Hospital and food laboratories run colour-change assays in 96-well plates and need the absorbance of every well within seconds. They need a benchtop microplate reader that works alone, with its own colour touchscreen and computer, beside a washer and a pipetting station. Staff set a filled plate down with one gloved hand; the instrument draws it in, reads it and hands it back. Room light, small spills and lamp heat must not spoil a result. Users change the lamp and the set of wavelengths themselves, without tools and without reaching mains parts.

The maker is a small laboratory-instrument firm. Its volume doesn't pay for large press tools, and assembly is by hand on the bench.

| Need | Target or limit |
|---|---|
| Volume | 1,000 a year |
| Plate | ANSI/SLAS, 127.76 x 85.48 x 14.35 mm, wells 9 mm apart, 0.1 kg filled |
| Wavelengths | 405, 450, 492, 550 and 620 nm |
| Plate read at one wavelength | 10 s at most, dark and blank readings included |
| Absorbance range | to 2.5 OD at every wavelength |
| Size, shut, without mains plug | 330 wide, 400 deep, 220 mm high at most |
| Reach in front while loading | 150 mm at most |
| Mass | 8.5 kg at most |
| Hand on the presented plate | 20 N downward |
| Finger or pen on the screen | 10 N |
| Supply | 100 to 240 V by IEC 60320 C14 inlet; 60 W at 230 V |
| Connections | 9-pin serial, 25-pin printer, USB |
| Safety | IEC 61010-1 |

---

**What the brief demands**

Three cases size the machine: 10 s for a plate, 20 N on a plate held out in front of the case, and a hot lamp inside a box that must keep samples cool and dark.

**Reading the plate**

1. *Twelve beams, one moving axis.* A dark pass and a light pass are both needed. One beam scanning 96 wells would need a second axis, and a 9 mm step at 100 mm/s takes 90 ms: over 17 s for two passes. Ninety-six fixed beams would need 192 lenses. Twelve beams 9 mm apart read a row at once, and the plate steps through eight rows. A thirteenth passes beside the carrier as lamp reference.

2. *Stroke of 222 mm.* The beams stand 90.5 mm behind the front. The first row reaches them after 136 mm, when the carrier's front edge is already 8 mm inside, so the flap is shut for every row. At 222 mm the front edge is 3.5 mm past the beam axes, and the channels read air. The carrier is 188 mm long, so its rear then stands at 282 mm, which sets the case's depth.

3. *Dark is measured.* The flap has no seal. The filter slide has a shut sixth station, and each well gets its own dark reading on the way in. Room light that changes before the light reading isn't cancelled: its effect at 2.5 OD is to be tested, and the flap needs a seal if it shows.

**Lamp and filters under the plate**

4. *Optics below the transport.* Lamp, filter, condenser and fibre ferrule make a line 140 mm long. Laid across beside the 220 mm wide transport box, it would need 360 mm against the 330 allowed. Underneath, it fits between floor and box, 71 mm apart, and a glass fibre bundle carries the light to the beams.

5. *A slide, not a wheel.* A wheel would have to come off its shaft before a user could take it out. A slide with five 12.5 mm filters at 15 mm pitch travels 75 mm in use and 25 mm more to offer itself at the front door. Its motor gives half of 0.06 N m on a 5 mm pinion radius, 6 N, against about 1 N of friction.

6. *Lamp change.* The MR11 lamp slides forward out of a T-slot in an aluminium block, through a 96 x 54.5 mm hatch. Its axis lies 115 mm inside, a long reach for fingers beside hot glass. So a stainless strip, 12 x 1.2 mm, is screwed to the lamp socket and ends 6 mm inside the hatch in a folded tab, which draws the old lamp out and pushes the new one home. Steel of 16 W/(m K) that loses 10 W/(m² K) to the air passes little heat along 100 mm: a socket 200 K above the air warms the tab by about 14 K. Above the hatch, under the lamp cover, a hot-surface mark tells users to switch off and let the lamp cool before they touch it. A steel partition with a roof separates this room from the mains parts; the test finger of IEC 61010-1 has yet to confirm it. Neither change needs a tool: lamp cover, lamp and socket pull off by hand, and the filter slide is exchanged whole.

7. *Heat.* A 60 mm fan draws air through 495 floor holes of 2 mm (1,555 mm²). If 13 m³/h pass the lamp, 20 W warm that air by 20/(0.0036 x 1.2 x 1005) = 4.6 K. A shield folded from the partition stands between lamp and plate chamber.

**Carrying the plate**

8. *One rod and one groove.* Two rods would have to be set parallel. Instead two bronze bushes run on an 8 mm ground rod at the right, and a tongue on the carrier runs in a grooved acetal rail at the left.

9. *Hand load.* The load acts 117 mm ahead of the carriage's middle. If the rod takes all of it, the rear support carries 20 x 87/282 = 6.2 N; 6.2 x 238 = 1,470 N mm at the rear bush, and over 50.3 mm³ that is 29 MPa, where shaft steel yields above 300. The front bush carries 94 N, or 1 MPa on its bore, where sintered bronze bears about 10.

10. *Belt drive.* A 2 mm lead screw would turn at 3,000 rpm for 100 mm/s; a 20-tooth, 2 mm pitch pulley turns at 150. Half the NEMA 17 motor's 0.26 N m on a 6.37 mm radius gives 20 N. Running takes about 5 N. While the carrier pushes the flap open, the belt pulls an estimated 12 N in all, and 19 N when worn. One full step is 0.2 mm. Lamp and full motor current together would take 2.7 A x 24 V = 65 W before supply loss, over the 60 W allowed. So the main board puts the lamp out while the carrier opens the flap, and halves the current of both motors while it burns. That leaves 10 N for the carrier against 5 N, and 3 N for the filter slide against 1 N. Motor heat falls to a quarter, and the main board takes less than 0.5 A instead of 1.2 A.

11. *Seating the plate.* A sprung lever pushes the rear right corner at about 45°, so the plate slides against left and front pads. The front rod block draws the lever back when the carrier is out, so no extra actuator is needed. The upper lens bar clears a standard plate by 2.6 mm; a lidded plate won't pass if the lid adds more.

**Case and screen**

12. *Folded steel, moulded fronts.* The large plain panels are 1.2 mm steel, which needs no press tool. The front frame, its bowed covers and the screen housing are moulded. The 6.4 inch screen slopes at 12.5° on a folded bracket, with its computer underneath.

**Making**

- Case panels: DC01 or galvanised steel, laser-cut or turret-punched, then folded.
- Transport box, lid and filter plate: 5052 aluminium, laser-cut, folded and anodised black against stray light. Dowel seats are reamed or milled after folding.
- Carriage, rod blocks, lens bars and lamp block: 6061, milled for accurate bores and seats.
- Frame and lamp cover: PC-ABS V0. Screen housing: ABS V0. Flap and filter door: ABS. Carrier and filter guide: PBT-GF30. All moulded, with at least 0.6° draft on most walls; shut-off edges lean 3°.
- Packing inserts: expanded beads, held between tray, transport box and top cover.
- Bought: motors, belt, rod, bushes, lenses, filters, fibre bundle, lamp, display, computer, supply, fan and sockets.

**Cables**

No cable moves with an axis: both motors are fixed, and the carrier bears nothing electrical. Fibres bend at R18. Mains wiring stays behind the partition. The computer's leads have a loop, so the top can be laid beside the case.

**Assembly and service**

1. Fit feet, earth stud and lower insert to the tray, then filter guide, lamp block and partition.
2. Build the transport on the bench, with lens bars, carrier, belt and detectors.
3. Hold it above its seat, plug the fibre ferrule into the condenser tube, and lower it.
4. Add power board, supply, main board, rear panel, front frame, flap and door.
5. Slide in the lamp by its handle, lay in the upper insert, and slide the top forward under three hooks; four rear screws hold it.

For service the top comes off first. With the rear panel off too, supply and main board unscrew from below and draw out to the rear.

**Check against the brief**

| Target | Verdict |
|---|---|
| 1,000 a year | Panels need no press tool; the moulds have yet to be costed, and breaking panel edges by hand is not costed |
| Plate | Met at the nominal 127.76 mm: 128.46 mm between side pads. The standard's +0.5 mm leaves 0.2 mm, so the carrier's moulding tolerance has to be set. Loading with one gloved hand is to be tried |
| Wavelengths | Met: five filters |
| 10 s | To be tested: motion takes 2 x 2.22 + 0.75 = 5.2 s, leaving 0.3 s for each of 16 row stops, less any wait for the relit lamp to settle |
| 2.5 OD | To be tested; 405 nm has the weakest signal |
| Size | Met: 295 x 348 x about 190 mm, of 330 x 400 x 220 |
| Reach | Met: 128 mm of 150 |
| 8.5 kg | Estimated 7.3 kg; to be weighed |
| 20 N on plate | Rod and bushes met; carrier, its two screws and the rail to be tested |
| 10 N on screen | Bracket met: about 8 MPa (10 x 124/4 over 37 mm³), even tripled at a hole far below its steel's 270 MPa strength; top cover's sag to be tested |
| 60 W | Not shown: the supply must pass on at least 80% by its data sheet (48 W/60 W). At an assumed 85%: 1.8 A x 24 V/0.85 = 51 W with the lamp out and full motor current, 2.0 A x 24 V/0.85 = 56 W with the lamp lit and half motor current; peak and average to be measured. Relighting may cost reading time |
| Inlet and connections | Met: C14 inlet, supply for 100 to 240 V, 9-pin and 25-pin D-sub, USB A |
| IEC 61010-1, sample warming, spills | To be tested; a glass strip covers the twelve lower lenses under the plate |

Weak spots: a worn flap leaves the carrier motor only 1 N in hand, and the lamp's glass still burns fingers just after use if users don't heed the mark. Before release the belt's pull with a worn flap must be measured; above 20 N the flap needs a weaker spring or the carrier a stronger motor. The burn hazard stays open: the risk assessment must show that the mark is enough, or the lamp needs a guard. Steering a new lamp into its slot by the handle is to be tried with gloved hands.

design.py (build123d, millimetres) builds the pieces and their assembly, and ends with product, the parts list, where each made piece names the folder of its shop programs. Its other words: bodies: what moves as one, the first standing still; joins: how the copies of a body hold; joints: a tree, each at 0 in the pose drawn; after: joints that move first; holds_by: the pair that keeps a setting, or hand, or load; stops: copies that meet at the end of a range; couples: gears, screws, belts and cables; followers: pushed along until they touch; springs: their two ends; cables: drawn only; order: each copy with the way it comes from, and how far; show: about six seconds of the product at work; comes_out: pulls right out; in_place: wound, tied or threaded where it sits; carries: the load of its use; yearly: how many are made in a year; spec: the ratings, loads, sizes and flows of such a product; drives: what moves each axis; tools: tool points with their payload. Part 1 of 4:

FILE: design.py
"""Benchtop 96-well absorbance reader with a touchscreen.

x runs to the right from the middle of the case, y to the rear from the face of the front frame, z up from the bench."""

import math

from build123d import *


# Case
HALF, DEPTH, TOP, FOOT_H = 142.5, 325, 145, 10
SHEET = 1.2  # steel of the case; every inside bend radius is one thickness
EDGE_BREAK = 0.3  # on the cut edges of the case that a hand meets
FLOOR = FOOT_H + SHEET
DRAFT = 0.6
SHUT_OFF = 3  # lean of the edges along which the halves of a mould shut on each other
CORNER = 1  # inside radius where the walls of a moulding meet
CLEAR_M3, CLEAR_M4, CLINCH_HOLE, PILOT_TAPPING, INSERT_HOLE = 3.4, 4.5, 4.2, 2.3, 4
TAP_DRILL = {2.5: 2.05, 3: 2.5, 4: 3.3}
M3_BLIND, M4_BLIND, POST_BLIND = (7, 9), (9, 12), (7.2, 8.5)  # depths of thread and drill
DOWEL_D, DOWEL_L, DOWEL_PRESS, DOWEL_SLIP, DOWEL_DRILL, DOWEL_BLIND = 3, 8, 2.98, 3.02, 2.8, 7.5  # ISO 2338 pins in reamed holes
DOWEL_SLOT = DOWEL_SLIP + 1  # of two dowels far apart, the second stands in a slot that points at the first
COVER_FLANGE, COVER_FLANGE_Z, COVER_NOTCH = 14, 33, (80, 137)  # the notch clears the louvres: its left end and its top
COVER_SCREWS = [(x, z) for x in (-134, 134) for z in (39, 127)]
COVER_WINDOW, COVER_EARTH_AT = ((-76, 76), (86, 180)), (112, 60)  # under the screen housing
COVER_HOOK_XS, COVER_HOOK = (-100, 0, 100), (24, 5, 2.6)  # the cover slides forward under these hooks of the frame
COVER_SLIDE = COVER_HOOK[1] + 1

# Front frame
FRAME_WALL, FRAME_DEPTH, FRAME_LIP, SKIRT = 2.5, 18, 6, 3
MOUTH, MOUTH_STEP = ((-122, 34), (90.5, 128)), (-126, 117.5)  # the plate opening, and the step in its left edge
SPRING_X, SPRING_SLOT = -135.5, (85.5, 100)  # flap spring
FILTER_SLOT_PLAY = 0.7  # the slot has the slide's own section, so that the slide enters one way only
LAMP_HATCH_Z, CATCH_Y = (25, 79.5), 14
FLAP_BUFFERS, BUFFER_BOSS_D, BUFFER_BOSS_H = [(-133, 137.5), (0, 137.5)], 8.5, 0.6
FRAME_SCREWS_HIGH, FRAME_SCREWS_LOW = [(-130, 130), (70, 130)], [(-100, 19), (90, 19)]
LED_AT, LED_SEAT = (124, 139.5), 4.1

# Flap and filter door, each about its hinge
LEAF_X, LEAF_HALF, LEAF_WALL = -52, 90, 2
HINGE_Y, FLAP_Z, DOOR_Z = -5, 82, 16
LEAF_BOW, LEAF_RIM, LEAF_HEEL = (-1.5, -5), 4, 4.2  # outer face at the ends and in the middle; rim and heel from the hinge
FLAP_HIGH, DOOR_HIGH, LEAF_SWING = 61, 59.5, 100  # at the end of its swing the door all but lies on the bench
LUG_X, LUG_W, LUG_R, PIN_D, PIN_L, KNUCKLE_BORE = 85.5, 3.5, 3, 2, 8, 9  # to free the door, its pins are driven into the knuckles
STRAP_XS, STRAP_W, STRAP_R, HEEL_RIB = (-20, 0, 20), 8.5, 2.5, 76  # straps hold the flap's rod where its heel bears on the frame
LINING_T, LINING_Y = 1, 2.5
CAM_XS, CAM_Z, CAM_Y = (-64.7, 74.7), (11, 36), 10  # ribs that the carrier rides on
FIN_Z, FIN_EYE, FIN_BOX, FIN_BOX_WALL = (4, 11), (11, 7.5), (7, 15), 1  # the box round the fin: its width, and its end from the hinge
MAGNET_AT, STRIKE_D, STRIKE_T, STRIKE_SEAT = (55, 50), 12, 1, 0.5
MAGNET_Y = STRIKE_SEAT - STRIKE_T - HINGE_Y
GRIP_W, GRIP_H, GRIP_WALL, DOOR_PAD_XS = 26, 12, 1.6, (16, 45)  # room for a fingertip in the door's top edge and under the lamp cover

# Lamp cover
LAMP_COVER_X, LAMP_COVER_HALF, LAMP_COVER_Z, LAMP_COVER_BOW, LAMP_COVER_WALL = 87, 47.5, (11, 144.5), (-7.5, -16), 2.2
SNAP_W, SNAP_T, BARB, BARB_RAMP = 10, 1.6, 0.8, 40  # the ramps let go at a pull of about 27 N
SNAP_ZS = LAMP_HATCH_Z[0] + SNAP_W / 2 + 0.3, LAMP_HATCH_Z[1] - SNAP_W / 2 - 0.3  # the hatch guides the hooks in height
BARB_Y = CATCH_Y - 0.1, CATCH_Y - 0.1 + BARB / math.tan(math.radians(BARB_RAMP))
COVER_PEGS, PEG_D, PEG_CONE = [(-30, 138.5), (20, 138.5)], 4, 4
PIPE_W, PIPE_T = 7, 2
HOT_MARK, HOT_MARK_AT = (60, 30, 0.2), (LAMP_COVER_X, 101)  # on the frame above the hatch, seen once the lamp cover is off

# Screen housing, from the top of the case
WALL, BROW_H, BROW_RISE, BROW_REAR, BROW_DRAFT = 2.5, 7.5, 2.2, 97, 2  # the brow's height is at the bezel's foot
BROW_FRONT = [(-144, -1), (-58, -7), (39, 1.5), (91, -9), (144, 2)]  # left corner, bow, notch, bow, right corner
BROW_SIDE = (147.5, 60), 146  # widest point, and half the width at the rear
BEZEL_HALF, BEZEL_Y, BEZEL_REAR, BEZEL_BOW, CROWN, SLOPE = 99, 50, 208, 3, 2.5, 12.5
LIVE_AREA, WINDOW_MARGIN = (129.6, 97.4), (1.2, 2)  # of the 6.4 inch display; the opening lies so far outside it, across and along the slope
REVEAL, REVEAL_WALL = 2.9, 1.8  # the opening's wall ends 2 above the touch film
GASKET_MARGINS, GASKET_RIB_MARGINS = (4.5, 9), (6, 7.5)  # outside the live area: nothing presses the film within 4.5 of it
PEN_X, PEN_Y, PEN_D, PEN_L = 103.5, 55, 8, 154
PEN_REST_X, PEN_TROUGH_X, PEN_CLIP_Y = 112.5, (99.1, 109.5), (187, 202)
CLIP_RELIEF_X, CLIP_RELIEF_FLARE = BEZEL_HALF - 1.6, 2  # the recess under the clip is so much wider on each side at its foot
HOUSING_SCREWS = [(x * s, y) for x, y in ((128, 80), (88, 150)) for s in (-1, 1)]

# Plate carrier, about the middle of the wells on its floor. The nest takes an ANSI/SLAS 1-2004 plate.
WELL_PITCH, COLUMNS, ROWS, WELL_D, MARK_D, MARK_X = 9, 12, 8, 6.6, 4, 59.5
CARRIER_AT, STROKE = (-47, -77, 96), 222  # fully in, the carrier is past the beams: they read air with the flap shut
CARRIER_HALF, CARRIER_Y, CARRIER_Z, CARRIER_RIM, CARRIER_FLOOR, CARRIER_EDGE = 72, (-51, 137), (-4, 6), 4.2, 2.5, 0.8
PLATE, NEST_PLAY, NEST_REAR = (127.76, 85.48), 0.7, 46  # the clamp pushes the plate against the left and front pads
PAD_UPRIGHT, PAD_RAMP = 1.5, 3  # above its upright face each pad slopes out to the rim, and leads the plate in
FIELD, FIELD_DEEP = (124, 80), 0.4  # the sunk field round the wells
RIM_FIN_Y, RIM_FIN_TOP, RIM_FIN_T = (55, 66), 15.5, 1.2  # two sloping fins on each side rim
NEST_SIDES, NEST_FRONT = (-PLATE[0] / 2, PLATE[0] / 2 + NEST_PLAY), -PLATE[1] / 2
SIDE_PAD_YS, NOTCH_HALF, TROUGH_Y, TROUGH_W = (-30, 23.5), 43, 41.5, 7
RIB, RIB_PITCH, RIB_ROW = 2.2, 18.5, (54, 67)
DECK_COLUMNS, DECK_ROWS = [(-69, -24), (-21.8, 23), (25.2, 69)], [(69.2, 98), (100.2, 134.5)]
FINGER_GAP_X = 53
TONGUE_X, TONGUE_Y = -78, (102, 132)
CARRIER_SCREWS, CARRIER_DOWELS = [(61, 107), (61, 128)], [(66, 104), (66, 131)]

# Plate clamp, about its pivot
PIVOT_AT, LEVER_T, LEVER_SWING = (-60.5, 60, 8), 1.5, 5
ARM_ANGLE, ARM_EDGES, ARM_L, HUB_R, JOURNAL_D, PIVOT_BORE = 6, (5, 16), 128, 7, 5, 3.1
LEVER_PIN, CARRIER_PIN, TAIL_X, TAIL_Y = (0, 29), (-19, 89), 135.5, (32, 36)  # the tail meets the rod block, and passes its buffer at any angle
STOP_S, STOP_D = 78.5, 3
FINGER_X, FINGER_ROOT, FINGER_L, FINGER_T, FINGER_LIP = (115, 127), -4.2, 15, 1, 7
FINGER_ANGLE = 45 - LEVER_SWING / 2  # it meets the plate's corner at 45 degrees, and slides it onto the left and front pads; its face is a plain folded lip
RIVETS = [(121, 22), (121, 29)]


# Base tray and rear panel
TRAY_SIDE, TRAY_SIDE_Y, TRAY_LIP, TRAY_LIP_HALF = 35, (26, 305), 25, 132
FEET = [(x, y) for x in (-110, 110) for y in (45, 295)]
# The fan draws about 18 m3/h. Three quarters of it come in by the floor, pass the lamp and warm by 5 K; the rest comes by the louvres
AIR_HOLE, AIR_PITCH = 2, 3.5  # IEC 61010-1 allows 2 mm holes in the floor
AIR_FIELDS = [((66, 58), (20, 18)), ((45, 26.5), (15, 9))]  # first hole and counts: under the lamp, and ahead of it
EARTH_AT, PANEL_EARTH_AT, SUPPLY_AT = (24, 290), (75, 28), (89.5, 207.5)
PANEL_Y, PANEL_HALF, PANEL_FLANGE = DEPTH - SHEET, 140, 16
PANEL_SCREWS = [(x, PANEL_Y - 10) for x in (-120, 60, 132)]
INLET_AT, INLET_CUT, INLET_PITCH = (111, 55), (27.5, 61), 72  # IEC 60320 C14 module
PORT_X, SERIAL_Z, PRINTER_Z, USB_Z = 22, 66.5, 33, 50
SERIAL_PITCH, PRINTER_PITCH, USB_PITCH, USB_CUT = 25, 47, 28, (15, 8)  # D-sub 9 and 25, USB A
# IEC 60807-3 sockets behind a panel need 20.5 x 11.4 and 42.5 x 11.4 for the plug's shell; 0.2 more is for the powder coat
SERIAL_CUT, PRINTER_CUT, DSUB_CUT_H, DSUB_CUT_R, DSUB_EAR = 20.7, 42.7, 11.6, 2.5, 3.2
FAN_AT, FAN_S, FAN_T, FAN_PITCH, FAN_BORE = (-36, 51), 60, 25, 50, 57
GRILLES, GRILLE_SLOT, GRILLE_PITCH, GRILLE_COUNT = (FAN_AT[0], -100), (40, 4.5), 7, 6
LOUVRES, LOUVRE = [(86 + 12 * k, 116) for k in range(4)], (39, 8, 4)
GRILLE_COVER_X, GRILLE_COVER_T, GRILLE_COVER_H, GRILLE_COVER_HALF, GRILLE_FLANGE = (-127, -6.5), 1, 8, 29.3, 9.5
GRILLE_SCREWS = [(x, FAN_AT[1] + z) for x in (-123.5, -106, -29, -10) for z in (-35, 35)]

# Partition between the lamp, which the user reaches, and the mains parts
PARTITION_X, PARTITION_Y, PARTITION_FOOT, ROOF_X, ROOF_FRONT = (23.5, 138.5), 139, (69, 121), 89.5, 3  # the foot's left and front edges
PARTITION_SCREWS, PARTITION_VENT = [(77, 129), (130, 129)], (28, 4)
PARTITION_VENTS = [(first + 6 * k, 56) for first, count in ((34, 9), (106, 3)) for k in range(count)]  # on both sides of the socket's clip
HEAT_SHIELD_X, HEAT_SHIELD_FRONT, HEAT_SHIELD_Z = (26, 87), 84, 76  # between lamp and plate chamber; fresh air is drawn through the gap above it
GROMMET_AT, GROMMET_HOLE, GROMMET_BORE, GROMMET_THROAT, GROMMET_SLIT = (130, 60), 8, 5, 4, 0.2

# Transport box
BOX_T, BOX_X, BOX_Y, BOX_Z = 2, (-131, 89), (FRAME_WALL + 0.2, 302), (82, 121)
BOX_FLOOR, BOX_TAB, LID_SCREW_YS, LID_DOWEL_Y = BOX_Z[0] + BOX_T, 16, (24, 130, 277), 52
BOX_TAB_XS, BOX_TAB_YS = (BOX_X[0] + 10.5, BOX_X[1] - 10.5), sorted((*LID_SCREW_YS, LID_DOWEL_Y))
LID_T, LID_LEFT, LID_FLANGE_Z, STRIP_SHEET = 1.5, -135.5, 135.5, 0.8
LID_TOP = BOX_Z[1] + LID_T
LID_SCREWS, LID_DOWELS = [(x, y) for x in BOX_TAB_XS for y in LID_SCREW_YS], [(x, LID_DOWEL_Y) for x in BOX_TAB_XS]
PILLARS, PILLAR_D = [(-108, 18), (32, 50), (-108, 180), (30, 256)], 12
ROD_X, ROD_Z, ROD_D, ROD_Y = 35, 99, 8, (5, 297)
ROD_BLOCK, ROD_BLOCK_PITCH = (18, 10, 25), 10
ROD_BLOCK_YS = ROD_Y[0] + ROD_BLOCK[1] / 2, ROD_Y[1] - ROD_BLOCK[1] / 2
BUFFER_D, BUFFER_L, BUSH_D, BUSH_L = 11, 5, 12, 12  # the bushes come r7 outside, and close to 8 H7 in an H7 bore
BUSH_BORE = ROD_D + 0.03  # one mandrel sizes both bushes in line after pressing
CARRIAGE_Y, CARRIAGE_X, CARRIAGE_L, CARRIAGE_Z, LEDGE_X, PAD_L = 40, (-9.5, 10), 40, (-12, 10), -27, 18  # about the rod
CLAMP_PITCH, FLAG_SCREWS, FLAG_X, FLAG_H, FLAG_T = 11, [(10, -5.5), (10, 5.5)], 20, 9, 1
RAIL_W, RAIL_H, RAIL_SCREW_YS = 9, 16, (20, 176, 270)
BELT_X, BELT_PITCH, BELT_TEETH, BELT_W, BELT_BACK, BELT_LAND, PULLEY_TEETH, IDLER_Y = 65, 2, 280, 6, 0.38, 0.25, 20, 17
PULLEY_R = PULLEY_TEETH * BELT_PITCH / (2 * math.pi)
BELT_SPAN = (BELT_TEETH - PULLEY_TEETH) * BELT_PITCH / 2
MOTOR_Y = IDLER_Y + BELT_SPAN
PAD_X = BELT_X - PULLEY_R - BELT_BACK - ROD_X
IDLER_W, IDLER_BORE = 8.5, 5
FLAP_ANCHOR = 48, FLAP_Z + FIN_EYE[0]
NEMA_17 = dict(size=42.3, length=34, pitch=31, thread=3, deep=4.5, shaft=24, caps=(8, 9), corner=4.5)
NEMA_11 = dict(size=28, length=32, pitch=23, thread=2.5, deep=2.5, shaft=20, caps=(6, 8), corner=2.5)
PILOT_D, SHAFT_D, SHAFT_FLAT = 22, 5, 2
SENSOR_PITCH, SENSOR_YS = 19, (CARRIAGE_Y, CARRIAGE_Y + STROKE)

# Measuring line
BEAM_Y, REFERENCE_X = 90.5, -124  # all eight rows pass the beams with the flap shut, and 3 to spare at the front end
BEAM_XS = [CARRIER_AT[0] + WELL_PITCH * (k - (COLUMNS - 1) / 2) for k in range(COLUMNS)]
CHANNEL_XS = [REFERENCE_X, *BEAM_XS]  # the reference beam passes beside the carrier, through the rail
BAR_X, BAR_Y, LOWER_BAR_H, UPPER_BAR_H = (-128.5, 8.5), (-6, 12.5), 26, 8  # each lower lens images its fibre in the well
BAR_SCREWS, BAR_DOWELS = ([(x, 9.5) for x in xs] for xs in ((-92, -2), (-110, -11)))
LENS_D, LENS_SEAT, TAIL_D, TAIL_L, TAIL_SEAT = 6, 3, 3, 10, 6
LENS_BORE, TAIL_BORE, BEAM_STOP, BEAM_HOLE = LENS_D + 0.1, TAIL_D + 0.05, 2.5, 5
SPILL_WINDOW = 112, 12, 1  # glass over the holes in the box's floor
DIODE, DIODE_PITCH, DIODE_GASKET_W, DIODE_GASKET_T = (8.9, 10.1, 2), 7.4, 13, 4  # the diodes squeeze their gasket to 2.5
FIBRE_D, FIBRE_BEND, FIBRE_LOOP = 1.5, 18, (-133, 52, 32)  # least radius of the glass bundles; left side, front and height of their loop

# Lamp and filters
LIGHT_Y, LIGHT_Z = 115, 47
SLIDE_X, SLIDE_T, SLIDE_PLAY, SLIDE_Y, SLIDE_SHOULDER, SLIDE_TOP, SLIDE_WEB, STRIP_T = 13, 8, 0.15, (-115, 10), 15, 24, 1.5, 2.5
STATIONS, STATION_PITCH, FILTER_D, FILTER_T, APERTURE, EJECT = 6, 15, 12.5, 3, 10, 25
WAVELENGTHS = 405, 450, 492, 550, 620
FILTER_PLACES = [(-STATION_PITCH * k, 0) for k, _ in enumerate(WAVELENGTHS)]
KEEPER_T, KEEPER_SCREWS, KEEPER_PINS = 1, [(-7.5, 9.5), (-67.5, 9.5)], [(-22.5, -8.5), (-52.5, -8.5)]
MODULE, PINION_TEETH, PINION_W, BACKLASH, PINION_AT = 0.5, 20, 8, 0.12, (80, 26.5)
LEAD_TEETH, SLIDE_NOSE = (0.3, 0.65), 0.8  # the rack's first two teeth are pointed and so much shorter; chamfer of the leading end
GUIDE_CORNER = 0.8  # radius in the guide's channel, and the chamfer of the slide's edges that run in it
PINION_R = MODULE * PINION_TEETH / 2
RACK_Z = PINION_AT[1] + PINION_R - LIGHT_Z
FILTER_TRAVEL = (STATIONS - 1) * STATION_PITCH
GUIDE_WALL, GUIDE_Y, GUIDE_SCREWS = 2.4, (6, 203), [(y, z) for y in (30, 182) for z in (26.5, 75.5)]
PLATE_X, PLATE_T, PLATE_TOP, PLATE_FEET, PLATE_FOOT_X = SLIDE_X + SLIDE_T + SLIDE_PLAY, 2, 70, [(6, 42), (172, 203)], 38
PLATE_SCREWS = [(32, 17), (32, 194)]
CODE_Y, CODE_Z = 118, 76  # the slide's sensor
TUBE_BOSS, TUBE_BOSS_WALL, NUT_POCKET, TUBE_LUG = 12, 3, (-13.3, -10.6), (-16, -8.5)
GUIDE_X = SLIDE_X - SLIDE_PLAY - GUIDE_WALL
TUBE_X, TUBE_SCREW = GUIDE_X + 0.8, (GUIDE_X - 3.5, LIGHT_Y)
LAMP_BLOCK, LAMP_BLOCK_X, LAMP_BLOCK_SCREWS = (35, 40, 61), PLATE_X + PLATE_T + 5, [(10, -12), (24, 12)]  # air passes between it and the filter plate
LAMP_D, LAMP_RIM, LAMP_L, SOCKET_D, SOCKET_L = 35, 2, 30, 17, 9  # MR11 lamp, GU4 pins
# The rim slides from the front along the flat floor of a T-slot, under two leaves. However the lamp is pulled, the slot's lips let it lift by 0.5 only
LAMP_SEAT, LAMP_SLOT_W, LAMP_SLOT_H, LAMP_MOUTH, LAMP_FLARE = 4, LAMP_D + 0.3, LAMP_RIM + 0.5, LAMP_D - 3.2, (7, 4)  # the flare's length, and its width a side
LEAF_GROOVE, LEAF_GROOVE_DEEP = (-5.5, 6.5), 2.6  # the leaves reach the rim through it, and rest in it while the lamp is out
CLIP_T, CLIP_SCREWS, CLIP_ROOT, CLIP_W, CLIP_SLOPE = 0.4, [(16.5, -21), (16.5, 21)], (18.5, 23.5), 49, 25
CLIP_FOOT, CLIP_HUMP, CLIP_LEAD = 12, 8.5, -4.5  # from the lamp's axis, where the leaves bear
SOCKET_CLIP_W, SOCKET_CLIP_VEE, SOCKET_CLIP_YS, SOCKET_CLIP_LEAD = 8, 20, (-5.5, 0.5, 6.5), (-13, 14)  # width; slope and corners of the vee; end of the lead-in
LAMP_FACE = LAMP_BLOCK_X + LAMP_BLOCK[0]
SOCKET_CLIP_AT = LAMP_FACE - LAMP_SEAT + LAMP_L + SOCKET_L / 2, LIGHT_Z
HANDLE_W, HANDLE_Y, HANDLE_TAB, HANDLE_EYE = 12, 6, 13, 6  # the lamp's handle ends just inside the hatch; its leads pass through the eye
HANDLE_SCREWS, HANDLE_THREAD = [(-5.6, 0), (5.6, 0)], 3.5
LAMP_BORE, HEAT_FILTER_D, HEAT_FILTER_T, HEAT_SEAT = 18, 20, 3, 15
CIRCLIP_T, GROOVE_D, GROOVE_W = 1, 21, 1.1  # DIN 472, 20 x 1
HEAT_SEAT_D, GROOVE_FLOOR = HEAT_FILTER_D + 0.1, HEAT_SEAT - HEAT_FILTER_T - 0.1
# The filters stand in the lamp's parallel beam. Behind them the condenser gathers what lies within 5.5 degrees on the ferrule: a band shifts by 1 nm at most
CONDENSER_D, CONDENSER_SEAT, CONDENSER_FOCUS, FERRULE_D, FERRULE_L, FERRULE_SEAT, FERRULE_STOP = 12.7, 4, 23, 8, 26, 14, 6.5
TUBE_D, TUBE_BORE, TUBE_BORE_L, TUBE_L = 16, 11, 22, CONDENSER_SEAT + CONDENSER_FOCUS + FERRULE_SEAT
TUBE_FIT, TUBE_SEAT_D, FERRULE_BORE = TUBE_D - 0.04, CONDENSER_D + 0.1, FERRULE_D + 0.05

# Screen unit, on the slope of the bezel
DISPLAY_HALF, DISPLAY_S, DISPLAY_T, GLASS_T, GASKET_T, DECK = 76.5, (36, 154), 6.6, 1.5, 3, -13
DISPLAY_SCREWS = [(x, s) for x in (-72.5, 72.5) for s in (41, 122)]
DISPLAY_LEADS = (-10, 41), (60, 138)  # ribbon and backlight
BRACKET_HALF, BRACKET_Y, BRACKET_FOOT = 78, (62, 203), 14
BRACKET_SCREWS = [(x, y) for x in (-55, 55) for y in (69, 194.5)]
COMPUTER_AT, INVERTER_AT, INVERTER_HOLES = (-10, 90), (60, 90), [(0, -37), (0, 37)]
COMPUTER_SIZE, COMPUTER_HOLES = (95.9, 90.2), [(-42.86, -40), (-42.86, 40), (42.86, -36.2), (42.86, 37.46)]  # PC/104, parts downward

# Boards, each about its middle; plugs are name: (family, pins, x, y). On one board, only plugs of like signals fit each other's headers
PCB_T, PCB_HOLE, SHORT_STANDOFF, LONG_STANDOFF, SPACER_L = 1.6, 3.2, 6, 8, 10
PLUG_FAMILIES = {"XH": dict(title="Plug", pitch=2.5, ends=4.9, wide=5.75, high=10, amperes=3),
                 "PH": dict(title="Sensor plug", pitch=2, ends=3.9, wide=4.5, high=8, amperes=2),
                 "VH": dict(title="Power plug", pitch=3.96, ends=3.9, wide=8.5, high=16.5, amperes=10)}
MAIN_AT, MAIN_SIZE, MAIN_HOLES = (-56, 241), (144, 102), [(x, y) for x in (-66, 0, 66) for y in (-45, 24)]
MAIN_PLUGS = {"converter": ("XH", 12, -48, 45), "out sensor": ("PH", 3, -26, 45), "in sensor": ("PH", 3, -16, 45), "computer": ("XH", 3, 30, 45), "serial": ("XH", 3, 43, 45),
              "power": ("XH", 6, 60, 45), "light": ("XH", 2, -52, 34), "filter sensor": ("PH", 3, -38, 34), "filter motor": ("XH", 5, -22, 34), "carrier motor": ("XH", 4, 28, 34)}
POWER_AT, POWER_SIZE, POWER_HOLES = (200, 99), (110, 46), [(x, y) for x in (-49, 49) for y in (-6, 11)]
POWER_PLUGS = {"lamp": ("VH", 2, -38, -17), "computer": ("XH", 4, -12, -17), "main": ("XH", 6, 5, -17), "fan": ("XH", 2, 20, -17), "supply": ("VH", 3, 35, -17)}
CONVERTER_AT, CONVERTER_SIZE, CONVERTER_HOLES = (-52, BEAM_Y), (160, 56), [(x, y) for x in (-75, 62) for y in (-23, 23)]
CONVERTER_PLUG, SHIELD_T, SHIELD_H, SHIELD_X, SHIELD_HALF = ("XH", 12, 74, -5), 0.5, 7, (-80, 67), 18

# Packing inserts of expanded polypropylene
LOWER_INSERT, LOWER_POCKET_Y = ((-137, -14), (18, 186)), (38, 164)  # the fibres' loop lies in the pocket
GUIDE_INSERT = (-8, 31), (143, 172)
UPPER_INSERT, UPPER_WINDOW = ((-138, 100), (120, 292)), ((-78, 70), (110, 206))
SIGNAL_CHANNEL, TOP_CHANNEL = (34, 68), (3, 29)  # under the insert, and open above so that the computer's leads lift out with the top


# Planes, sketches and features that many pieces share

CUT, KEEP = Mode.SUBTRACT, Mode.INTERSECT
UP = (Align.CENTER, Align.CENTER, Align.MIN)


def level(z):
    return Plane.XY.offset(z)


def front(y):
    """Looks at the viewer, with x and z on it."""
    return Plane.XZ.offset(-y)


def side(x):
    """Looks to the right, with y and z on it."""
    return Plane.YZ.offset(x)


def about(middle, size):
    return middle - size / 2, middle + size / 2


def inset(span, by):
    return span[0] + by, span[1] - by


def polar(length, angle, start=(0, 0)):
    return start[0] + length * math.cos(math.radians(angle)), start[1] + length * math.sin(math.radians(angle))


def rect(plane, u, v, r=0):
    with BuildSketch(plane) as sketch:
        with Locations((sum(u) / 2, sum(v) / 2)):
            Rectangle(abs(u[1] - u[0]), abs(v[1] - v[0]))
        if r:
            fillet(sketch.vertices(), r)
    return sketch.sketch


def discs(plane, points, d):
    with BuildSketch(plane) as sketch:
        with Locations(*points):
            Circle(d / 2)
    return sketch.sketch


def slots(plane, points, length, width, angle=0):
    with BuildSketch(plane) as sketch:
        with Locations(*points):
            SlotOverall(length, width, rotation=angle)
    return sketch.sketch


def outline(plane, points):
    turn = sum(a[0] * b[1] - a[1] * b[0] for a, b in zip(points, [*points[1:], points[0]]))
    with BuildSketch(plane) as sketch:
        Polygon(*(points if turn > 0 else points[::-1]), align=None)
    return sketch.sketch


def fold(plane, points, t, inside=1):
    """The section of a folded sheet, from the corners of its middle line; the inside radius is in thicknesses."""
    with BuildSketch(plane) as sketch:
        with BuildLine():
            FilletPolyline(*points, radius=(inside + 0.5) * t)
        trace(line_width=t)
    return sketch.sketch


def push(sketch, plane, depth, mode=Mode.ADD):
    """Extrudes a sketch along its plane's normal."""
    extrude(sketch, amount=abs(depth), dir=plane.z_dir * math.copysign(1, depth), mode=mode)


def drafted(sketch, plane, depth, angle=DRAFT):
    """A prism that narrows away from its sketch."""
    way, solids = plane.z_dir * math.copysign(1, depth), []
    for face in sketch.faces():
        prism = Solid.extrude(face, way * abs(depth))
        walls = [f for f in prism.faces() if abs(f.normal_at().dot(way)) < 0.5]
        solids.append(prism.draft(walls, Plane(face.center(), z_dir=way), angle))
    return solids


def block(x, y, z, mode=Mode.ADD):
    with Locations((sum(x) / 2, sum(y) / 2, sum(z) / 2)):
        Box(abs(x[1] - x[0]), abs(y[1] - y[0]), abs(z[1] - z[0]), mode=mode)


def pad(plane, u, v, depth, mode=Mode.ADD, r=0, angle=DRAFT):
    """A drafted rectangular boss, rib or pocket."""
    add(drafted(rect(plane, u, v, r), plane, depth, angle), mode=mode)


def blended(room, rim, r=CORNER):
    """The room inside a moulding, with all its edges rounded but those in the plane of its rim."""
    room = room.solid()
    return room.fillet(r, [e for e in room.edges() if abs(rim.to_local_coords(e @ 0.5).Z) > 0.01])


def pocket(plane, u, v, depth, r=CORNER):
    """A drafted pocket with rounded inside corners."""
    add(blended(drafted(rect(plane, u, v), plane, depth)[0], plane, r), mode=CUT)


def edges_in(part, x, y, z):
    """The edges that lie wholly within these spans."""
    return [e for e in part.edges() if all(min(span) < at < max(span) for u in (0, 0.5, 1) for at, span in zip(e @ u, (x, y, z)))]


def cut_edges(sheet):
    """The edges that cutting leaves on both faces of a case panel, but for those of round holes."""
    normals = {}
    for face in sheet.faces():
        for edge in face.edges():
            normals.setdefault(edge, []).append(face.normal_at(edge @ 0.5))
    return [e for e, n in normals.items() if abs(n[0].dot(n[-1])) < 0.01 and not e.is_closed and abs(e.length - SHEET) > 0.001]


def boss(plane, points, d, depth, mode=Mode.ADD):
    """Drafted round bosses or cored holes."""
    add(drafted(discs(plane, points, d), plane, depth), mode=mode)


def rounds(plane, points, d, depth, mode=Mode.ADD):
    push(discs(plane, points, d), plane, depth, mode)


def holes(plane, points, d, depth):
    rounds(plane, points, d, depth, CUT)


def dowel_holes(plane, pair, depth):
    """For two dowels in a line along x: a hole that locates, and a slot that only keeps the piece from turning."""
    holes(plane, pair[:1], DOWEL_SLIP, depth)
    push(slots(plane, pair[1:], DOWEL_SLOT, DOWEL_SLIP), plane, depth, CUT)


def blind_threads(plane, points, d, depths, way=1):
    holes(plane, points, d, way * depths[0])
    holes(plane, points, TAP_DRILL[d], way * depths[1])


def window(plane, u, v, depth, r=0):
    push(rect(plane, u, v, r), plane, depth, CUT)


def spun(profile, mode=Mode.ADD):
    """Revolves (radius, z) corners about z."""
    revolve(outline(Plane.XZ, profile), Axis.Z, mode=mode)


def bow(half, ends, middle, z, wall=0):
    """All that lies behind an upright bowed face, or behind the inside of its wall."""
    radius = (half**2 + (ends - middle) ** 2) / (2 * (ends - middle))
    return Solid.make_cylinder(radius - wall, z[1] - z[0], Plane((0, middle + radius, z[0])))


# Covers and mouldings

def make_top_cover(deburred=True):
    x, z, end = HALF - SHEET / 2, TOP - SHEET / 2, DEPTH - 2 * SHEET
    mitre, gap = COVER_FLANGE - 2 * SHEET, 2 * SHEET + 0.6
    with BuildPart() as cover:
        push(fold(front(end), [(-x, FOOT_H), (-x, z), (x, z), (x, FOOT_H)], SHEET), front(end), end - FRAME_DEPTH)
        push(fold(side(gap - HALF), [(end - 5, z), (DEPTH - SHEET / 2, z), (DEPTH - SHEET / 2, TOP - COVER_FLANGE)], SHEET), side(0), 2 * (HALF - gap))
        window(front(DEPTH), (COVER_NOTCH[0], HALF - gap), (TOP - COVER_FLANGE, COVER_NOTCH[1]), SHEET)
        for s in (-1, 1):  # rear flanges with mitred corners
            turn = [(s * x, end - 5), (s * x, DEPTH - SHEET / 2), (s * (HALF - COVER_FLANGE), DEPTH - SHEET / 2)]
            push(outline(front(DEPTH), [(s * (HALF - gap), TOP - 2 * SHEET), (s * (HALF - gap), TOP - COVER_FLANGE), (s * (HALF - gap - mitre), TOP - COVER_FLANGE)]), front(0), SHEET, CUT)
            push(fold(level(COVER_FLANGE_Z), turn, SHEET) - rect(level(COVER_FLANGE_Z), (s * (HALF - 2 * SHEET), 0), (end, DEPTH)), level(0), TOP - gap - COVER_FLANGE_Z)
            leaf = [(s * (HALF - 2 * SHEET), COVER_FLANGE_Z), (s * (HALF - COVER_FLANGE), COVER_FLANGE_Z), (s * (HALF - COVER_FLANGE), TOP - gap - mitre), (s * (HALF - 2 * SHEET), TOP - gap)]
            push(outline(front(DEPTH), leaf), front(0), SHEET)
        window(level(TOP), *COVER_WINDOW, -SHEET, r=5)
        if deburred:  # but for the reliefs in the rear corners, which no finger enters
            reliefs = [e for s in (-1, 1) for e in edges_in(cover.part, (s * (HALF - gap - 0.1), s * 2 * HALF), (end - 0.1, 2 * DEPTH), (TOP - gap - 0.1, 2 * TOP))]
            chamfer([e for e in cut_edges(cover.part) if e not in reliefs], EDGE_BREAK)
        holes(front(DEPTH), COVER_SCREWS, CLEAR_M3, SHEET)
        holes(level(TOP), HOUSING_SCREWS + BRACKET_SCREWS, CLEAR_M3, -SHEET)
        holes(level(TOP), [COVER_EARTH_AT], 4, -SHEET)
    return cover.part


LAMP_HATCH_X, STRIKE_AT = about(LAMP_COVER_X, 2 * LAMP_COVER_HALF + 0.8), (LEAF_X + MAGNET_AT[0], DOOR_Z + MAGNET_AT[1])


def frame_room():
    """It is open below, where it flares into the skirts' lower edges; a seat in its upper corner takes the LED's flange."""
    rear, deep, x = front(FRAME_DEPTH + FRAME_LIP), FRAME_DEPTH + FRAME_LIP - FRAME_WALL, inset((-HALF, HALF), SKIRT)
    room = blended(drafted(rect(rear, x, (FOOT_H - 2, TOP - SKIRT)), rear, deep)[0], rear)
    flare = drafted(rect(rear, inset(x, -deep * math.tan(math.radians(SHUT_OFF))), (0, 2 * FOOT_H)), rear, deep, SHUT_OFF)[0]
    foot = flare & drafted(rect(rear, (-HALF, HALF), (-1, FLOOR)), rear, deep)[0]
    seat = front(FRAME_WALL + 2 * CORNER)
    return room + foot + drafted(discs(seat, [LED_AT], LED_SEAT), seat, 2 * CORNER)


def hatch_taper():
    """Top and bottom of the lamp hatch lean toward each other, and so do those of the walls beside it."""
    return drafted(rect(front(0), inset(LAMP_HATCH_X, -10), LAMP_HATCH_Z), front(0), -CATCH_Y, SHUT_OFF)[0]


def lamp_hatch():
    return drafted(rect(front(0), LAMP_HATCH_X, inset(LAMP_HATCH_Z, -1)), front(0), -CATCH_Y)[0] & hatch_taper()


def strap_forms(d):
    """Three tongues that stand out of the wall and end in a round of this diameter about the flap's rod; their sides lean toward each other."""
    wall, reach, forms = front(FRAME_WALL), FRAME_WALL - HINGE_Y, []
    for x in STRAP_XS:
        wide = about(LEAF_X + x, 2 * STRAP_W)
        tongue = drafted(rect(wall, wide, about(FLAP_Z, d + 0.2)), wall, reach)[0] + rod_along_x(wide, HINGE_Y, FLAP_Z, d)
        forms.append(tongue & drafted(rect(wall, about(LEAF_X + x, STRAP_W), about(FLAP_Z, 2 * STRAP_W)), wall, reach + STRAP_R + 1, SHUT_OFF)[0])
    return forms


def strap_cores():
    """Blades of the core reach through the wall, and form the inside of the straps."""
    return strap_forms(PIN_D + 0.08)


def rod_along_x(x, y, z, d):
    return Solid.make_cylinder(d / 2, x[1] - x[0], Plane((x[0], y, z), z_dir=(1, 0, 0)))


def make_front_frame():
    with BuildPart() as frame:
        pad(front(FRAME_DEPTH), (-HALF, HALF), (FOOT_H, TOP), FRAME_DEPTH)
        fillet(frame.edges().group_by(Axis.Y)[0].sort_by(Axis.Z)[1:], 1)
        pad(front(FRAME_DEPTH), inset((-HALF, HALF), SHEET + 0.1), (FLOOR + 0.3, TOP - SHEET), -FRAME_LIP, r=1.4)  # the top cover lies on this lip
        wide, reach, high = COVER_HOOK
        for x in COVER_HOOK_XS:
            pad(front(FRAME_DEPTH), about(x, wide), (TOP - 1, TOP + high), FRAME_WALL)
            pad(front(FRAME_DEPTH), about(x, wide), (TOP + 0.25, TOP + high), -reach, angle=4)
        add(frame_room(), mode=CUT)
        window(front(0), *MOUTH, -FRAME_WALL, r=1)
        window(front(0), (MOUTH_STEP[0], 0), (MOUTH[1][0], MOUTH_STEP[1]), -FRAME_WALL, r=1)
        window(front(0), about(SPRING_X, 5.4), SPRING_SLOT, -FRAME_WALL, r=1)
        for wide, top in ((SLIDE_T, SLIDE_SHOULDER), (STRIP_T, SLIDE_TOP)):
            section = (SLIDE_X, SLIDE_X + wide), (LIGHT_Z + RACK_Z - MODULE, LIGHT_Z + top)
            window(front(0), *(inset(span, -FILTER_SLOT_PLAY) for span in section), -FRAME_WALL, r=0.5)
        for edge, way in zip(LAMP_HATCH_X, (-1, 1)):  # the lamp cover's barbs catch behind these walls
            wall = rect(front(FRAME_WALL), (edge - way, edge + way * 2.2), LAMP_HATCH_Z)
            add(drafted(wall, front(0), FRAME_WALL - CATCH_Y)[0] & hatch_taper())
        add(lamp_hatch(), mode=CUT)
        for edge, way in zip(LAMP_HATCH_X, (-1, 1)):
            fillet(edges_in(frame, about(edge + way * 2.2, 0.2), about(FRAME_WALL, 0.2), LAMP_HATCH_Z), CORNER)
        holes(front(0), [STRIKE_AT], STRIKE_D + 0.2, -STRIKE_SEAT)
        roof = BOX_Z[0] + SHEET + 0.2
        pad(front(FRAME_WALL), inset((ROOF_X, PARTITION_X[1]), 2), (roof, roof + 1.5), -6)  # holds the partition's roof down
        pad(front(FRAME_WALL), about(LEAF_X, HEEL_RIB), about(FLAP_Z - LEAF_HEEL, 1.5), -7)  # ribs behind the flap's heel
        for x in STRAP_XS:
            pad(front(FRAME_WALL), about(LEAF_X + x, 1.5), (FLAP_Z - 30, FLAP_Z - LEAF_HEEL), -7)
        add(strap_forms(2 * STRAP_R))
        add(strap_cores(), mode=CUT)
        for z in (FLAP_Z, DOOR_Z):
            for s in (-1, 1):
                x = sorted((LEAF_X + s * LUG_X, LEAF_X + s * (LUG_X + LUG_W)))
                pad(front(0), x, about(z, 2 * LUG_R + 0.2), -HINGE_Y)
                rounds(side(x[0] + 0.1), [(HINGE_Y, z)], 2 * LUG_R, LUG_W - 0.2)
                holes(side(x[0]), [(HINGE_Y, z)], PIN_D - 0.02, LUG_W)
        holes(front(0), FRAME_SCREWS_HIGH + FRAME_SCREWS_LOW, CLEAR_M3, -FRAME_WALL)
        boss(front(0), FLAP_BUFFERS, BUFFER_BOSS_D, BUFFER_BOSS_H)
        holes(front(FRAME_WALL), FLAP_BUFFERS, 3, FRAME_WALL + BUFFER_BOSS_H)
        holes(front(0), [LED_AT], 3.15, -FRAME_WALL)
        pegs = moved(COVER_PEGS, (LAMP_COVER_X, 0))
        holes(front(0), pegs, PEG_D - 0.2, -FRAME_WALL)
        add(drafted(discs(front(0), pegs, PEG_D + 1.4), front(0), -1, 45), mode=CUT)
    return frame.part


def leaf_shell(high, rim_top):
    """The bowed shell of flap and door, with its knuckles; it stands shut, about its hinge."""
    z, reach = (-LEAF_HEEL, high), LEAF_RIM - LEAF_BOW[1] + 1
    with BuildPart() as leaf:
        pad(front(LEAF_RIM - reach), (-LEAF_HALF, LEAF_HALF), z, -reach)
        add(bow(LEAF_HALF, *LEAF_BOW, inset(z, -1)), mode=KEEP)
        inside = bow(LEAF_HALF, *LEAF_BOW, inset(z, -5), LEAF_WALL)
        room = drafted(rect(front(LEAF_RIM), inset((-LEAF_HALF, LEAF_HALF), LEAF_WALL), (z[0] - 2, rim_top)), front(0), reach)[0]
        add(blended(room & inside, front(LEAF_RIM)), mode=CUT)
        for s in (-1, 1):
            pad(front(LEAF_RIM), (s * (LUG_X - 0.3), s * (LEAF_HALF + 2)), (z[0] - 2, LUG_R + 2), reach, CUT)
            rounds(side(s * (LUG_X - 0.5)), [(0, 0)], 2 * LUG_R, -s * (KNUCKLE_BORE + 0.5))
            holes(side(s * LUG_X), [(0, 0)], PIN_D + 0.2, -s * KNUCKLE_BORE)
    return leaf.part


def make_flap():
    middle, face, fin = bow(LEAF_HALF, *LEAF_BOW, (-10, 70), LEAF_WALL / 2), front(LEAF_BOW[1]), SPRING_X - LEAF_X
    with BuildPart() as ribs:
        box = about(fin, FIN_BOX[0]), (LUG_R + 2.2, FIN_BOX[1])
        pad(face, *box, LEAF_BOW[1] - LEAF_RIM)
        pad(front(LEAF_RIM), inset(box[0], FIN_BOX_WALL), (0, FIN_BOX[1] - FIN_BOX_WALL), LEAF_RIM - LEAF_BOW[1], CUT)
        pad(face, about(0, HEEL_RIB), (-LUG_R, -PIN_D / 2 - 0.1), LEAF_BOW[1] - 1.5)  # bears on the rod when the flap is pressed against its stop
        for x in (-78, -39, 0, 39, 78):  # the lining is stuck to these
            pad(face, about(x, 1.4), (LUG_R + 2, FLAP_HIGH - 1), LEAF_BOW[1] - LINING_Y + LINING_T)
        for x in CAM_XS:
            pad(face, about(x, 2.2), CAM_Z, LEAF_BOW[1] - CAM_Y)
        pad(face, about(fin, 2.2), FIN_Z, LEAF_BOW[1] - FIN_EYE[0] - 2.5)
        holes(side(fin - 2), [FIN_EYE], 2, 4)
        add(middle, mode=KEEP)
    with BuildPart() as flap:
        add(leaf_shell(FLAP_HIGH, FLAP_HIGH - LEAF_WALL))
        add(ribs.part)
        for x in CAM_XS:
            fillet(edges_in(flap, about(x, 3), (LEAF_BOW[1] + LEAF_WALL, 0), inset(CAM_Z, -1)), CORNER)
        holes(side(-LUG_X), [(0, 0)], PIN_D + 0.2, 2 * LUG_X)
        for x in STRAP_XS:
            pad(front(LEAF_RIM), about(x, STRAP_W + 0.5), (-LEAF_HEEL - 1, 0), LEAF_RIM + STRAP_R + 1.1, CUT)
    return flap.part


def make_flap_lining():
    half, low = LEAF_HALF - LEAF_WALL - 0.4, LUG_R + 0.5
    with BuildPart() as lining:
        block((-half, half), (low, FLAP_HIGH - LEAF_WALL - 0.4), (0, LINING_T))
        for x in CAM_XS:
            window(level(0), about(x, 3.4), inset(CAM_Z, -0.5), LINING_T)
        window(level(0), (-half, SPRING_X - LEAF_X + FIN_BOX[0] / 2 + 0.4), (low, FIN_BOX[1] + 0.4), LINING_T)
    return lining.part


def make_filter_door():  # lies under the flap
    middle, face = bow(LEAF_HALF, *LEAF_BOW, (-10, 70), LEAF_WALL / 2), front(LEAF_BOW[1])
    under_grip, top = DOOR_HIGH - GRIP_H - 10, DOOR_HIGH - 3
    with BuildPart() as ribs:
        for z in (12, under_grip):
            pad(face, (1 - LEAF_HALF, LEAF_HALF - 1), about(z, 1.4), LEAF_BOW[1] - LEAF_RIM)
        for s in (-1, 1):
            pad(face, (s * DOOR_PAD_XS[0], s * (LEAF_HALF - 1)), about(top, 1.4), LEAF_BOW[1] - LEAF_RIM)
            pad(face, about(s * (LUG_X - 1.5), 1.6), (2, 26), LEAF_BOW[1] - LINING_Y)  # gussets of the knuckles
            for x in (*DOOR_PAD_XS, LUG_X - 1.5):  # a knock goes through these to the frame
                pad(face, about(s * x, 1.6), inset((under_grip, top), -1), LEAF_BOW[1] + HINGE_Y + 0.05)
        boss(face, [MAGNET_AT], 9, LEAF_BOW[1] - MAGNET_Y + 0.4)
        holes(front(MAGNET_Y), [MAGNET_AT], 6.25, 3)
        boss(front(MAGNET_Y - 3), [MAGNET_AT], 4.8, 6, CUT)
        add(middle, mode=KEEP)
    with BuildPart() as door:
        add(leaf_shell(DOOR_HIGH, DOOR_HIGH + 2))
        add(ribs.part)
        window(face, about(0, GRIP_W), about(DOOR_HIGH, 2 * GRIP_H), -2 * LEAF_WALL, r=6)
    return door.part


def lamp_cover_room():
    """The inside, which leaves a hood over the finger pocket."""
    rim = rect(front(0), about(0, 2 * (LAMP_COVER_HALF - LAMP_COVER_WALL)), inset(LAMP_COVER_Z, LAMP_COVER_WALL))
    rim -= rect(front(0), about(0, GRIP_W + 2 * GRIP_WALL), (0, LAMP_COVER_Z[0] + GRIP_H + GRIP_WALL))
    return blended(drafted(rim, front(0), -LAMP_COVER_BOW[1])[0] & bow(LAMP_COVER_HALF, *LAMP_COVER_BOW, LAMP_COVER_Z, LAMP_COVER_WALL), front(0))


def lamp_cover_grip():
    """A pocket in the bottom edge: a fingertip hooks behind the front wall."""
    low = LAMP_COVER_Z[0]
    room = drafted(rect(front(0), about(0, GRIP_W), (low - 3, low + GRIP_H)), front(0), -LAMP_COVER_BOW[1], SHUT_OFF)[0]
    return blended(room & bow(LAMP_COVER_HALF, *LAMP_COVER_BOW, inset(LAMP_COVER_Z, -4), LAMP_COVER_WALL), front(0))


def make_lamp_cover():
    x, z, reach = (-LAMP_COVER_HALF, LAMP_COVER_HALF), LAMP_COVER_Z, 1 - LAMP_COVER_BOW[1]
    face = (LAMP_COVER_HALF, *LAMP_COVER_BOW, inset(z, -1))
    with BuildPart() as cover:
        pad(front(0), x, z, reach)
        add(bow(*face), mode=KEEP)
        fillet(cover.faces().filter_by(GeomType.CYLINDER)[0].edges(), 1.5)
        add(lamp_cover_room(), mode=CUT)
        for peg in drafted(discs(front(-reach), COVER_PEGS, PEG_D), front(0), -reach - FRAME_WALL):
            add(peg & bow(*face, LAMP_COVER_WALL / 2))
        add(lamp_cover_grip(), mode=CUT)
        tip_d = PEG_D - 2 * (reach + FRAME_WALL) * math.tan(math.radians(DRAFT))
        add(drafted(discs(front(FRAME_WALL), COVER_PEGS, tip_d), front(0), -PEG_CONE, 15))
        for s in (-1, 1):
            out, tip = LAMP_COVER_HALF + CATCH_Y * math.tan(math.radians(DRAFT)), CATCH_Y + 4.5
            arm = [(LAMP_COVER_HALF - SNAP_T, 0), (LAMP_COVER_HALF, 0), (out, BARB_Y[0]), (out + BARB, BARB_Y[1]), (out + BARB, BARB_Y[1] + 0.4),
                   (out - 0.4, tip), (LAMP_COVER_HALF - SNAP_T + 0.2, tip)]
            for at in SNAP_ZS:
                hook = Solid.extrude(outline(level(at - SNAP_W), [(s * u, v) for u, v in arm]).face(), (0, 0, 2 * SNAP_W))
                nose = drafted(rect(front(0), inset(x, -20), about(at, SNAP_W + tip - 3)), front(0), -tip - 1, 27)[0]  # the tips taper in height too
                add(hook & nose & drafted(rect(front(0), inset(x, -5), about(at, SNAP_W)), front(0), -tip - 1, SHUT_OFF)[0])
        window(front(0), about(LED_AT[0] - LAMP_COVER_X, PIPE_W + 0.1), about(LED_AT[1], PIPE_T + 0.1), reach)
    return cover.part


def make_light_pipe():
    face = (LAMP_COVER_HALF, *LAMP_COVER_BOW, (-1, PIPE_T + 1))
    x = LED_AT[0] - LAMP_COVER_X
    with BuildPart() as pipe:
        block(about(x, PIPE_W), (-20, -2.5), (0, PIPE_T))
        add(bow(*face), mode=KEEP)
        add(Solid.make_box(PIPE_W + 4, 10, PIPE_T, Plane((x - PIPE_W / 2 - 2, -12.5, 0))) & bow(*face, LAMP_COVER_WALL))  # shoulder
    return pipe.part


def slope(lift=0):
    """The plane through the side edges of the bezel, lifted along its normal."""
    return Plane((0, BEZEL_Y, BROW_H), (1, 0, 0), (0, *polar(1, 90 + SLOPE))).offset(lift)


def below(lift):
    return Solid.make_box(400, 500, 100, slope(lift - 100).shift_origin(slope(lift - 100).from_local_coords((-200, -150))))

def housing_form(wall):
    """Brow, bezel and pen rest as one solid: the outside, or the room inside a wall."""
    left, bow_left, notch, bow_right, right = BROW_FRONT
    (wide, wide_y), rear = BROW_SIDE
    with BuildSketch() as brow:
        with BuildLine():
            ThreePointArc(left, bow_left, notch)
            ThreePointArc(notch, bow_right, right)
            ThreePointArc(right, (wide, wide_y), (rear, BROW_REAR))
            Line((rear, BROW_REAR), (-rear, BROW_REAR))
            ThreePointArc((-rear, BROW_REAR), (-wide, wide_y), left)
        make_face()
        if wall:
            offset(amount=-wall, kind=Kind.INTERSECTION)
        fillet(brow.vertices(), 1.5 * CORNER if wall else 3.5)
    half, end = BEZEL_HALF - wall, BEZEL_REAR - wall
    with BuildSketch() as bezel:
        with BuildLine():
            Polyline((-half, end), (-half, BEZEL_Y - 15), (half, BEZEL_Y - 15), (half, end))
            ThreePointArc((half, end), (0, end + BEZEL_BOW), (-half, end))
        make_face()
    radius = (BEZEL_HALF**2 + CROWN**2) / (2 * CROWN)
    crown = Solid.make_cylinder(radius - wall, 400, Plane(slope(CROWN - radius).from_local_coords((0, -100)), (1, 0, 0), slope().y_dir))
    with BuildPart() as form:
        add(drafted(brow.sketch, Plane.XY, 2 * BROW_H, BROW_DRAFT))
        split(bisect_by=Plane((0, BEZEL_Y, BROW_H - wall), z_dir=(0, *polar(1, 90 + BROW_RISE))), keep=Keep.BOTTOM)
        fillet(max(form.faces(), key=lambda f: f.normal_at().Z).edges(), CORNER if wall else 1.2)
        wedge = drafted(bezel.sketch, Plane.XY, 60, 1.5)[0] & crown
        add(blended(wedge, Plane.XY) if wall else wedge)
        rest = rect(level(0), (BEZEL_HALF - 8, PEN_REST_X - wall), inset((PEN_Y - 4, BROW_REAR - 5), wall))
        add(drafted(rest, Plane.XY, 40, 1)[0] & below(-wall))
        trough = rect(level(30), inset(PEN_TROUGH_X, -wall), (PEN_Y - 1.2 - wall, BROW_REAR + 3), 2)
        add(drafted(trough, Plane.XY, -30)[0] - below(-PEN_D / 2 - wall), mode=CUT)
    return form.part


def round_live_area(across, along):
    """The spans, across and along the slope, of a frame that lies so far outside the display's live area."""
    return about(0, LIVE_AREA[0] + 2 * across), about(sum(DISPLAY_S) / 2, LIVE_AREA[1] + 2 * along)


def screen_shaft(across, along, flare, r):
    """An upright prism that stands on such a frame at the reveal's foot, and widens upward by this angle."""
    x, s = round_live_area(across, along)
    near, far = (slope(-REVEAL).from_local_coords((0, at)) for at in s)
    return drafted(rect(level(near.Z - 1), x, (near.Y, far.Y), r), Plane.XY, 40, -flare)[0]


def screen_opening():
    return screen_shaft(*WINDOW_MARGIN, 1, 2)


def clip_relief():
    """The room under the pen's rear clip; the core stands in it, and forms the wall there."""
    flare = rect(level(0), (BEZEL_HALF - 10, PEN_REST_X + CLIP_RELIEF_FLARE), inset(PEN_CLIP_Y, -CLIP_RELIEF_FLARE))
    beside = rect(level(0), (CLIP_RELIEF_X, PEN_REST_X + 10), inset(PEN_CLIP_Y, -10))
    return drafted(flare, Plane.XY, 45, SHUT_OFF)[0] & drafted(beside, Plane.XY, 45)[0] & below(-PEN_D / 2 - WALL)


def make_screen_housing():
    seat, clip = -PEN_D / 2, PEN_CLIP_Y
    with BuildPart() as housing:
        add(housing_form(0))
        add(housing_form(WALL), mode=CUT)
        reveal = screen_shaft(*(margin + REVEAL_WALL for margin in WINDOW_MARGIN), 1, 2 + REVEAL_WALL)
        inner, outer = GASKET_RIB_MARGINS
        rib = screen_shaft(outer, outer, DRAFT, outer - 2) - screen_shaft(inner, inner, -DRAFT, inner - 2)  # squeezes the gasket by a third
        for wall in (reveal, rib):
            add((wall & housing_form(WALL / 2)) - below(-REVEAL))
        add(screen_opening(), mode=CUT)
        add((drafted(rect(level(0), (BEZEL_HALF - 2.5, PEN_REST_X), clip), Plane.XY, 60)[0] & below(0)) - below(seat - WALL))  # rear pen clip
        add(drafted(rect(level(45), PEN_TROUGH_X, inset(clip, -2)), Plane.XY, -45)[0] - below(seat), mode=CUT)
        add(clip_relief(), mode=CUT)
        for x, y in HOUSING_SCREWS:
            high = BROW_H + (y - BEZEL_Y) * math.tan(math.radians(BROW_RISE if abs(x) > BEZEL_HALF else SLOPE))
            boss(level(high - 1.5), [(x, y)], 8, 1.5 - high)
            boss(level(0), [(x, y)], INSERT_HOLE, high - WALL, CUT)
    return housing.part


# Plate carrier and its clamp

def carrier_recess():
    under = level(CARRIER_Z[0])
    rim = rect(under, inset((-CARRIER_HALF, CARRIER_HALF), 3), (CARRIER_Y[0] + 3, DECK_ROWS[1][0]), 2)
    recess = drafted(rim, under, -CARRIER_Z[0] - CARRIER_FLOOR)[0]
    return recess.fillet(CORNER, recess.faces().sort_by(Axis.Z)[-1].edges())


def make_carrier(reamed=True):
    low, high = CARRIER_Z
    inner, top = CARRIER_HALF - CARRIER_RIM, level(high)
    nest_front, (px, py, pz) = CARRIER_Y[0] + CARRIER_RIM, PIVOT_AT
    slant = outline(side(-CARRIER_HALF), [(RIM_FIN_Y[0], 0), (RIM_FIN_Y[1], 0), (RIM_FIN_Y[1], RIM_FIN_TOP), (RIM_FIN_Y[1] - 3, RIM_FIN_TOP), (RIM_FIN_Y[0], high)])
    with BuildPart() as carrier:
        pad(level(low), (-CARRIER_HALF, CARRIER_HALF), CARRIER_Y, high - low, r=2)
        fillet(carrier.faces().sort_by(Axis.Z)[-1].edges(), CARRIER_EDGE)
        pad(level(low), (TONGUE_X, 1 - CARRIER_HALF), TONGUE_Y, -low)
        fillet(edges_in(carrier, about(-CARRIER_HALF, 0.2), TONGUE_Y, about(0, 0.2)), CORNER)
        pocket(top, (-inner, inner), (nest_front, NEST_REAR), -high)
        pocket(top, (-NOTCH_HALF, NOTCH_HALF), (CARRIER_Y[0] + 1.8, RIB_ROW[0] - 2.5), -high)  # finger notches
        pocket(top, (FINGER_GAP_X, inner), (NEST_REAR - 3 * CORNER, RIB_ROW[1]), -high)
        for k in range(-3, 3):
            pocket(top, inset((max(k * RIB_PITCH, -54), min((k + 1) * RIB_PITCH, FINGER_GAP_X - RIB / 2)), RIB / 2), RIB_ROW, -high)
        pocket(top, (-inner, -55), (NEST_REAR + RIB, RIB_ROW[1]), -high)
        for s in (-1, 1):
            pocket(top, (s * (NOTCH_HALF + RIB), s * (FINGER_GAP_X - RIB)), (NEST_REAR + RIB, RIB_ROW[0] + 3 * CORNER), -high)
        for x in DECK_COLUMNS:
            for y in DECK_ROWS:
                pocket(top, x, y, -high)
        for s, face in zip((-1, 1), NEST_SIDES):  # pads that locate the plate
            for y in SIDE_PAD_YS:
                pad(level(0), (face, s * (inner + 1)), about(y, 3), high)
            pad(level(0), about(s * (NOTCH_HALF + 2), 2.5), (nest_front - 1, NEST_FRONT), high)
            for x in (inner + 0.3 + RIM_FIN_T / 2, CARRIER_HALF - 0.3 - RIM_FIN_T / 2):
                fin = drafted(rect(level(high - CARRIER_EDGE), about(s * x, RIM_FIN_T), RIM_FIN_Y), top, RIM_FIN_TOP - high + CARRIER_EDGE)[0]
                add(fin & Solid.extrude(slant.face(), (2 * CARRIER_HALF, 0, 0)))
        pad(top, inset(NEST_SIDES, -PAD_RAMP), (NEST_FRONT - PAD_RAMP, NEST_REAR - 1), PAD_UPRIGHT - high, CUT, angle=math.degrees(math.atan2(PAD_RAMP, high - PAD_UPRIGHT)))
        window(level(0), *(about(0, size) for size in FIELD), -FIELD_DEEP, r=3)
        add(carrier_recess(), mode=CUT)
        push(slots(level(0), [(0, -TROUGH_Y), (0, TROUGH_Y + 1)], 2 * NOTCH_HALF - 1, TROUGH_W), level(0), -0.8, CUT)
        wells = [(WELL_PITCH * (i - (COLUMNS - 1) / 2), WELL_PITCH * (j - (ROWS - 1) / 2)) for i in range(COLUMNS) for j in range(ROWS)]
        holes(level(0), wells, WELL_D, low)
        holes(level(0), [(s * MARK_X, wells[-1][1]) for s in (-1, 1)], MARK_D, low)
        holes(level(0), CARRIER_SCREWS, CLEAR_M3, low)
        if reamed:
            holes(level(0), CARRIER_DOWELS, DOWEL_SLIP, low)
        boss(level(0), [(px, py), CARRIER_PIN], 9, pz)  # the pivot and the spring's post each screw into a brass insert
        boss(level(pz), [(px, py), CARRIER_PIN], INSERT_HOLE, -pz, CUT)
        stop = polar(ARM_EDGES[0] - STOP_D / 2, ARM_ANGLE - LEVER_SWING + 90, polar(STOP_S, ARM_ANGLE - LEVER_SWING, (px, py)))
        boss(level(0), [stop], STOP_D + 0.15, pz + LEVER_T + 1)
        pad(level(high), about(DECK_COLUMNS[1][1] + RIB / 2, RIB), (RIB_ROW[1], RIB_ROW[1] + 16), pz - high)  # the lever slides on this rib
    return carrier.part


def make_clamp_lever():
    near, far = ARM_EDGES
    with BuildPart() as lever:
        with BuildSketch() as sketch:
            add(Rot(0, 0, ARM_ANGLE) * rect(Plane.XY, (0, ARM_L), (near, far)))
            add(rect(Plane.XY, (FINGER_X[0] + 1, FINGER_X[1] + 1), (far + 4, TAIL_Y[1])))
            add(rect(Plane.XY, (FINGER_X[1], TAIL_X), TAIL_Y))
            add(slots(Plane.XY, [(0, LEVER_PIN[1] / 2)], LEVER_PIN[1] + 10, 10, 90))
            Circle(HUB_R)
        extrude(amount=LEVER_T)
        holes(level(0), [(0, 0)], JOURNAL_D, LEVER_T)
        holes(level(0), [LEVER_PIN], 3, LEVER_T)
        holes(level(0), RIVETS, 2.1, LEVER_T)
    return lever.part
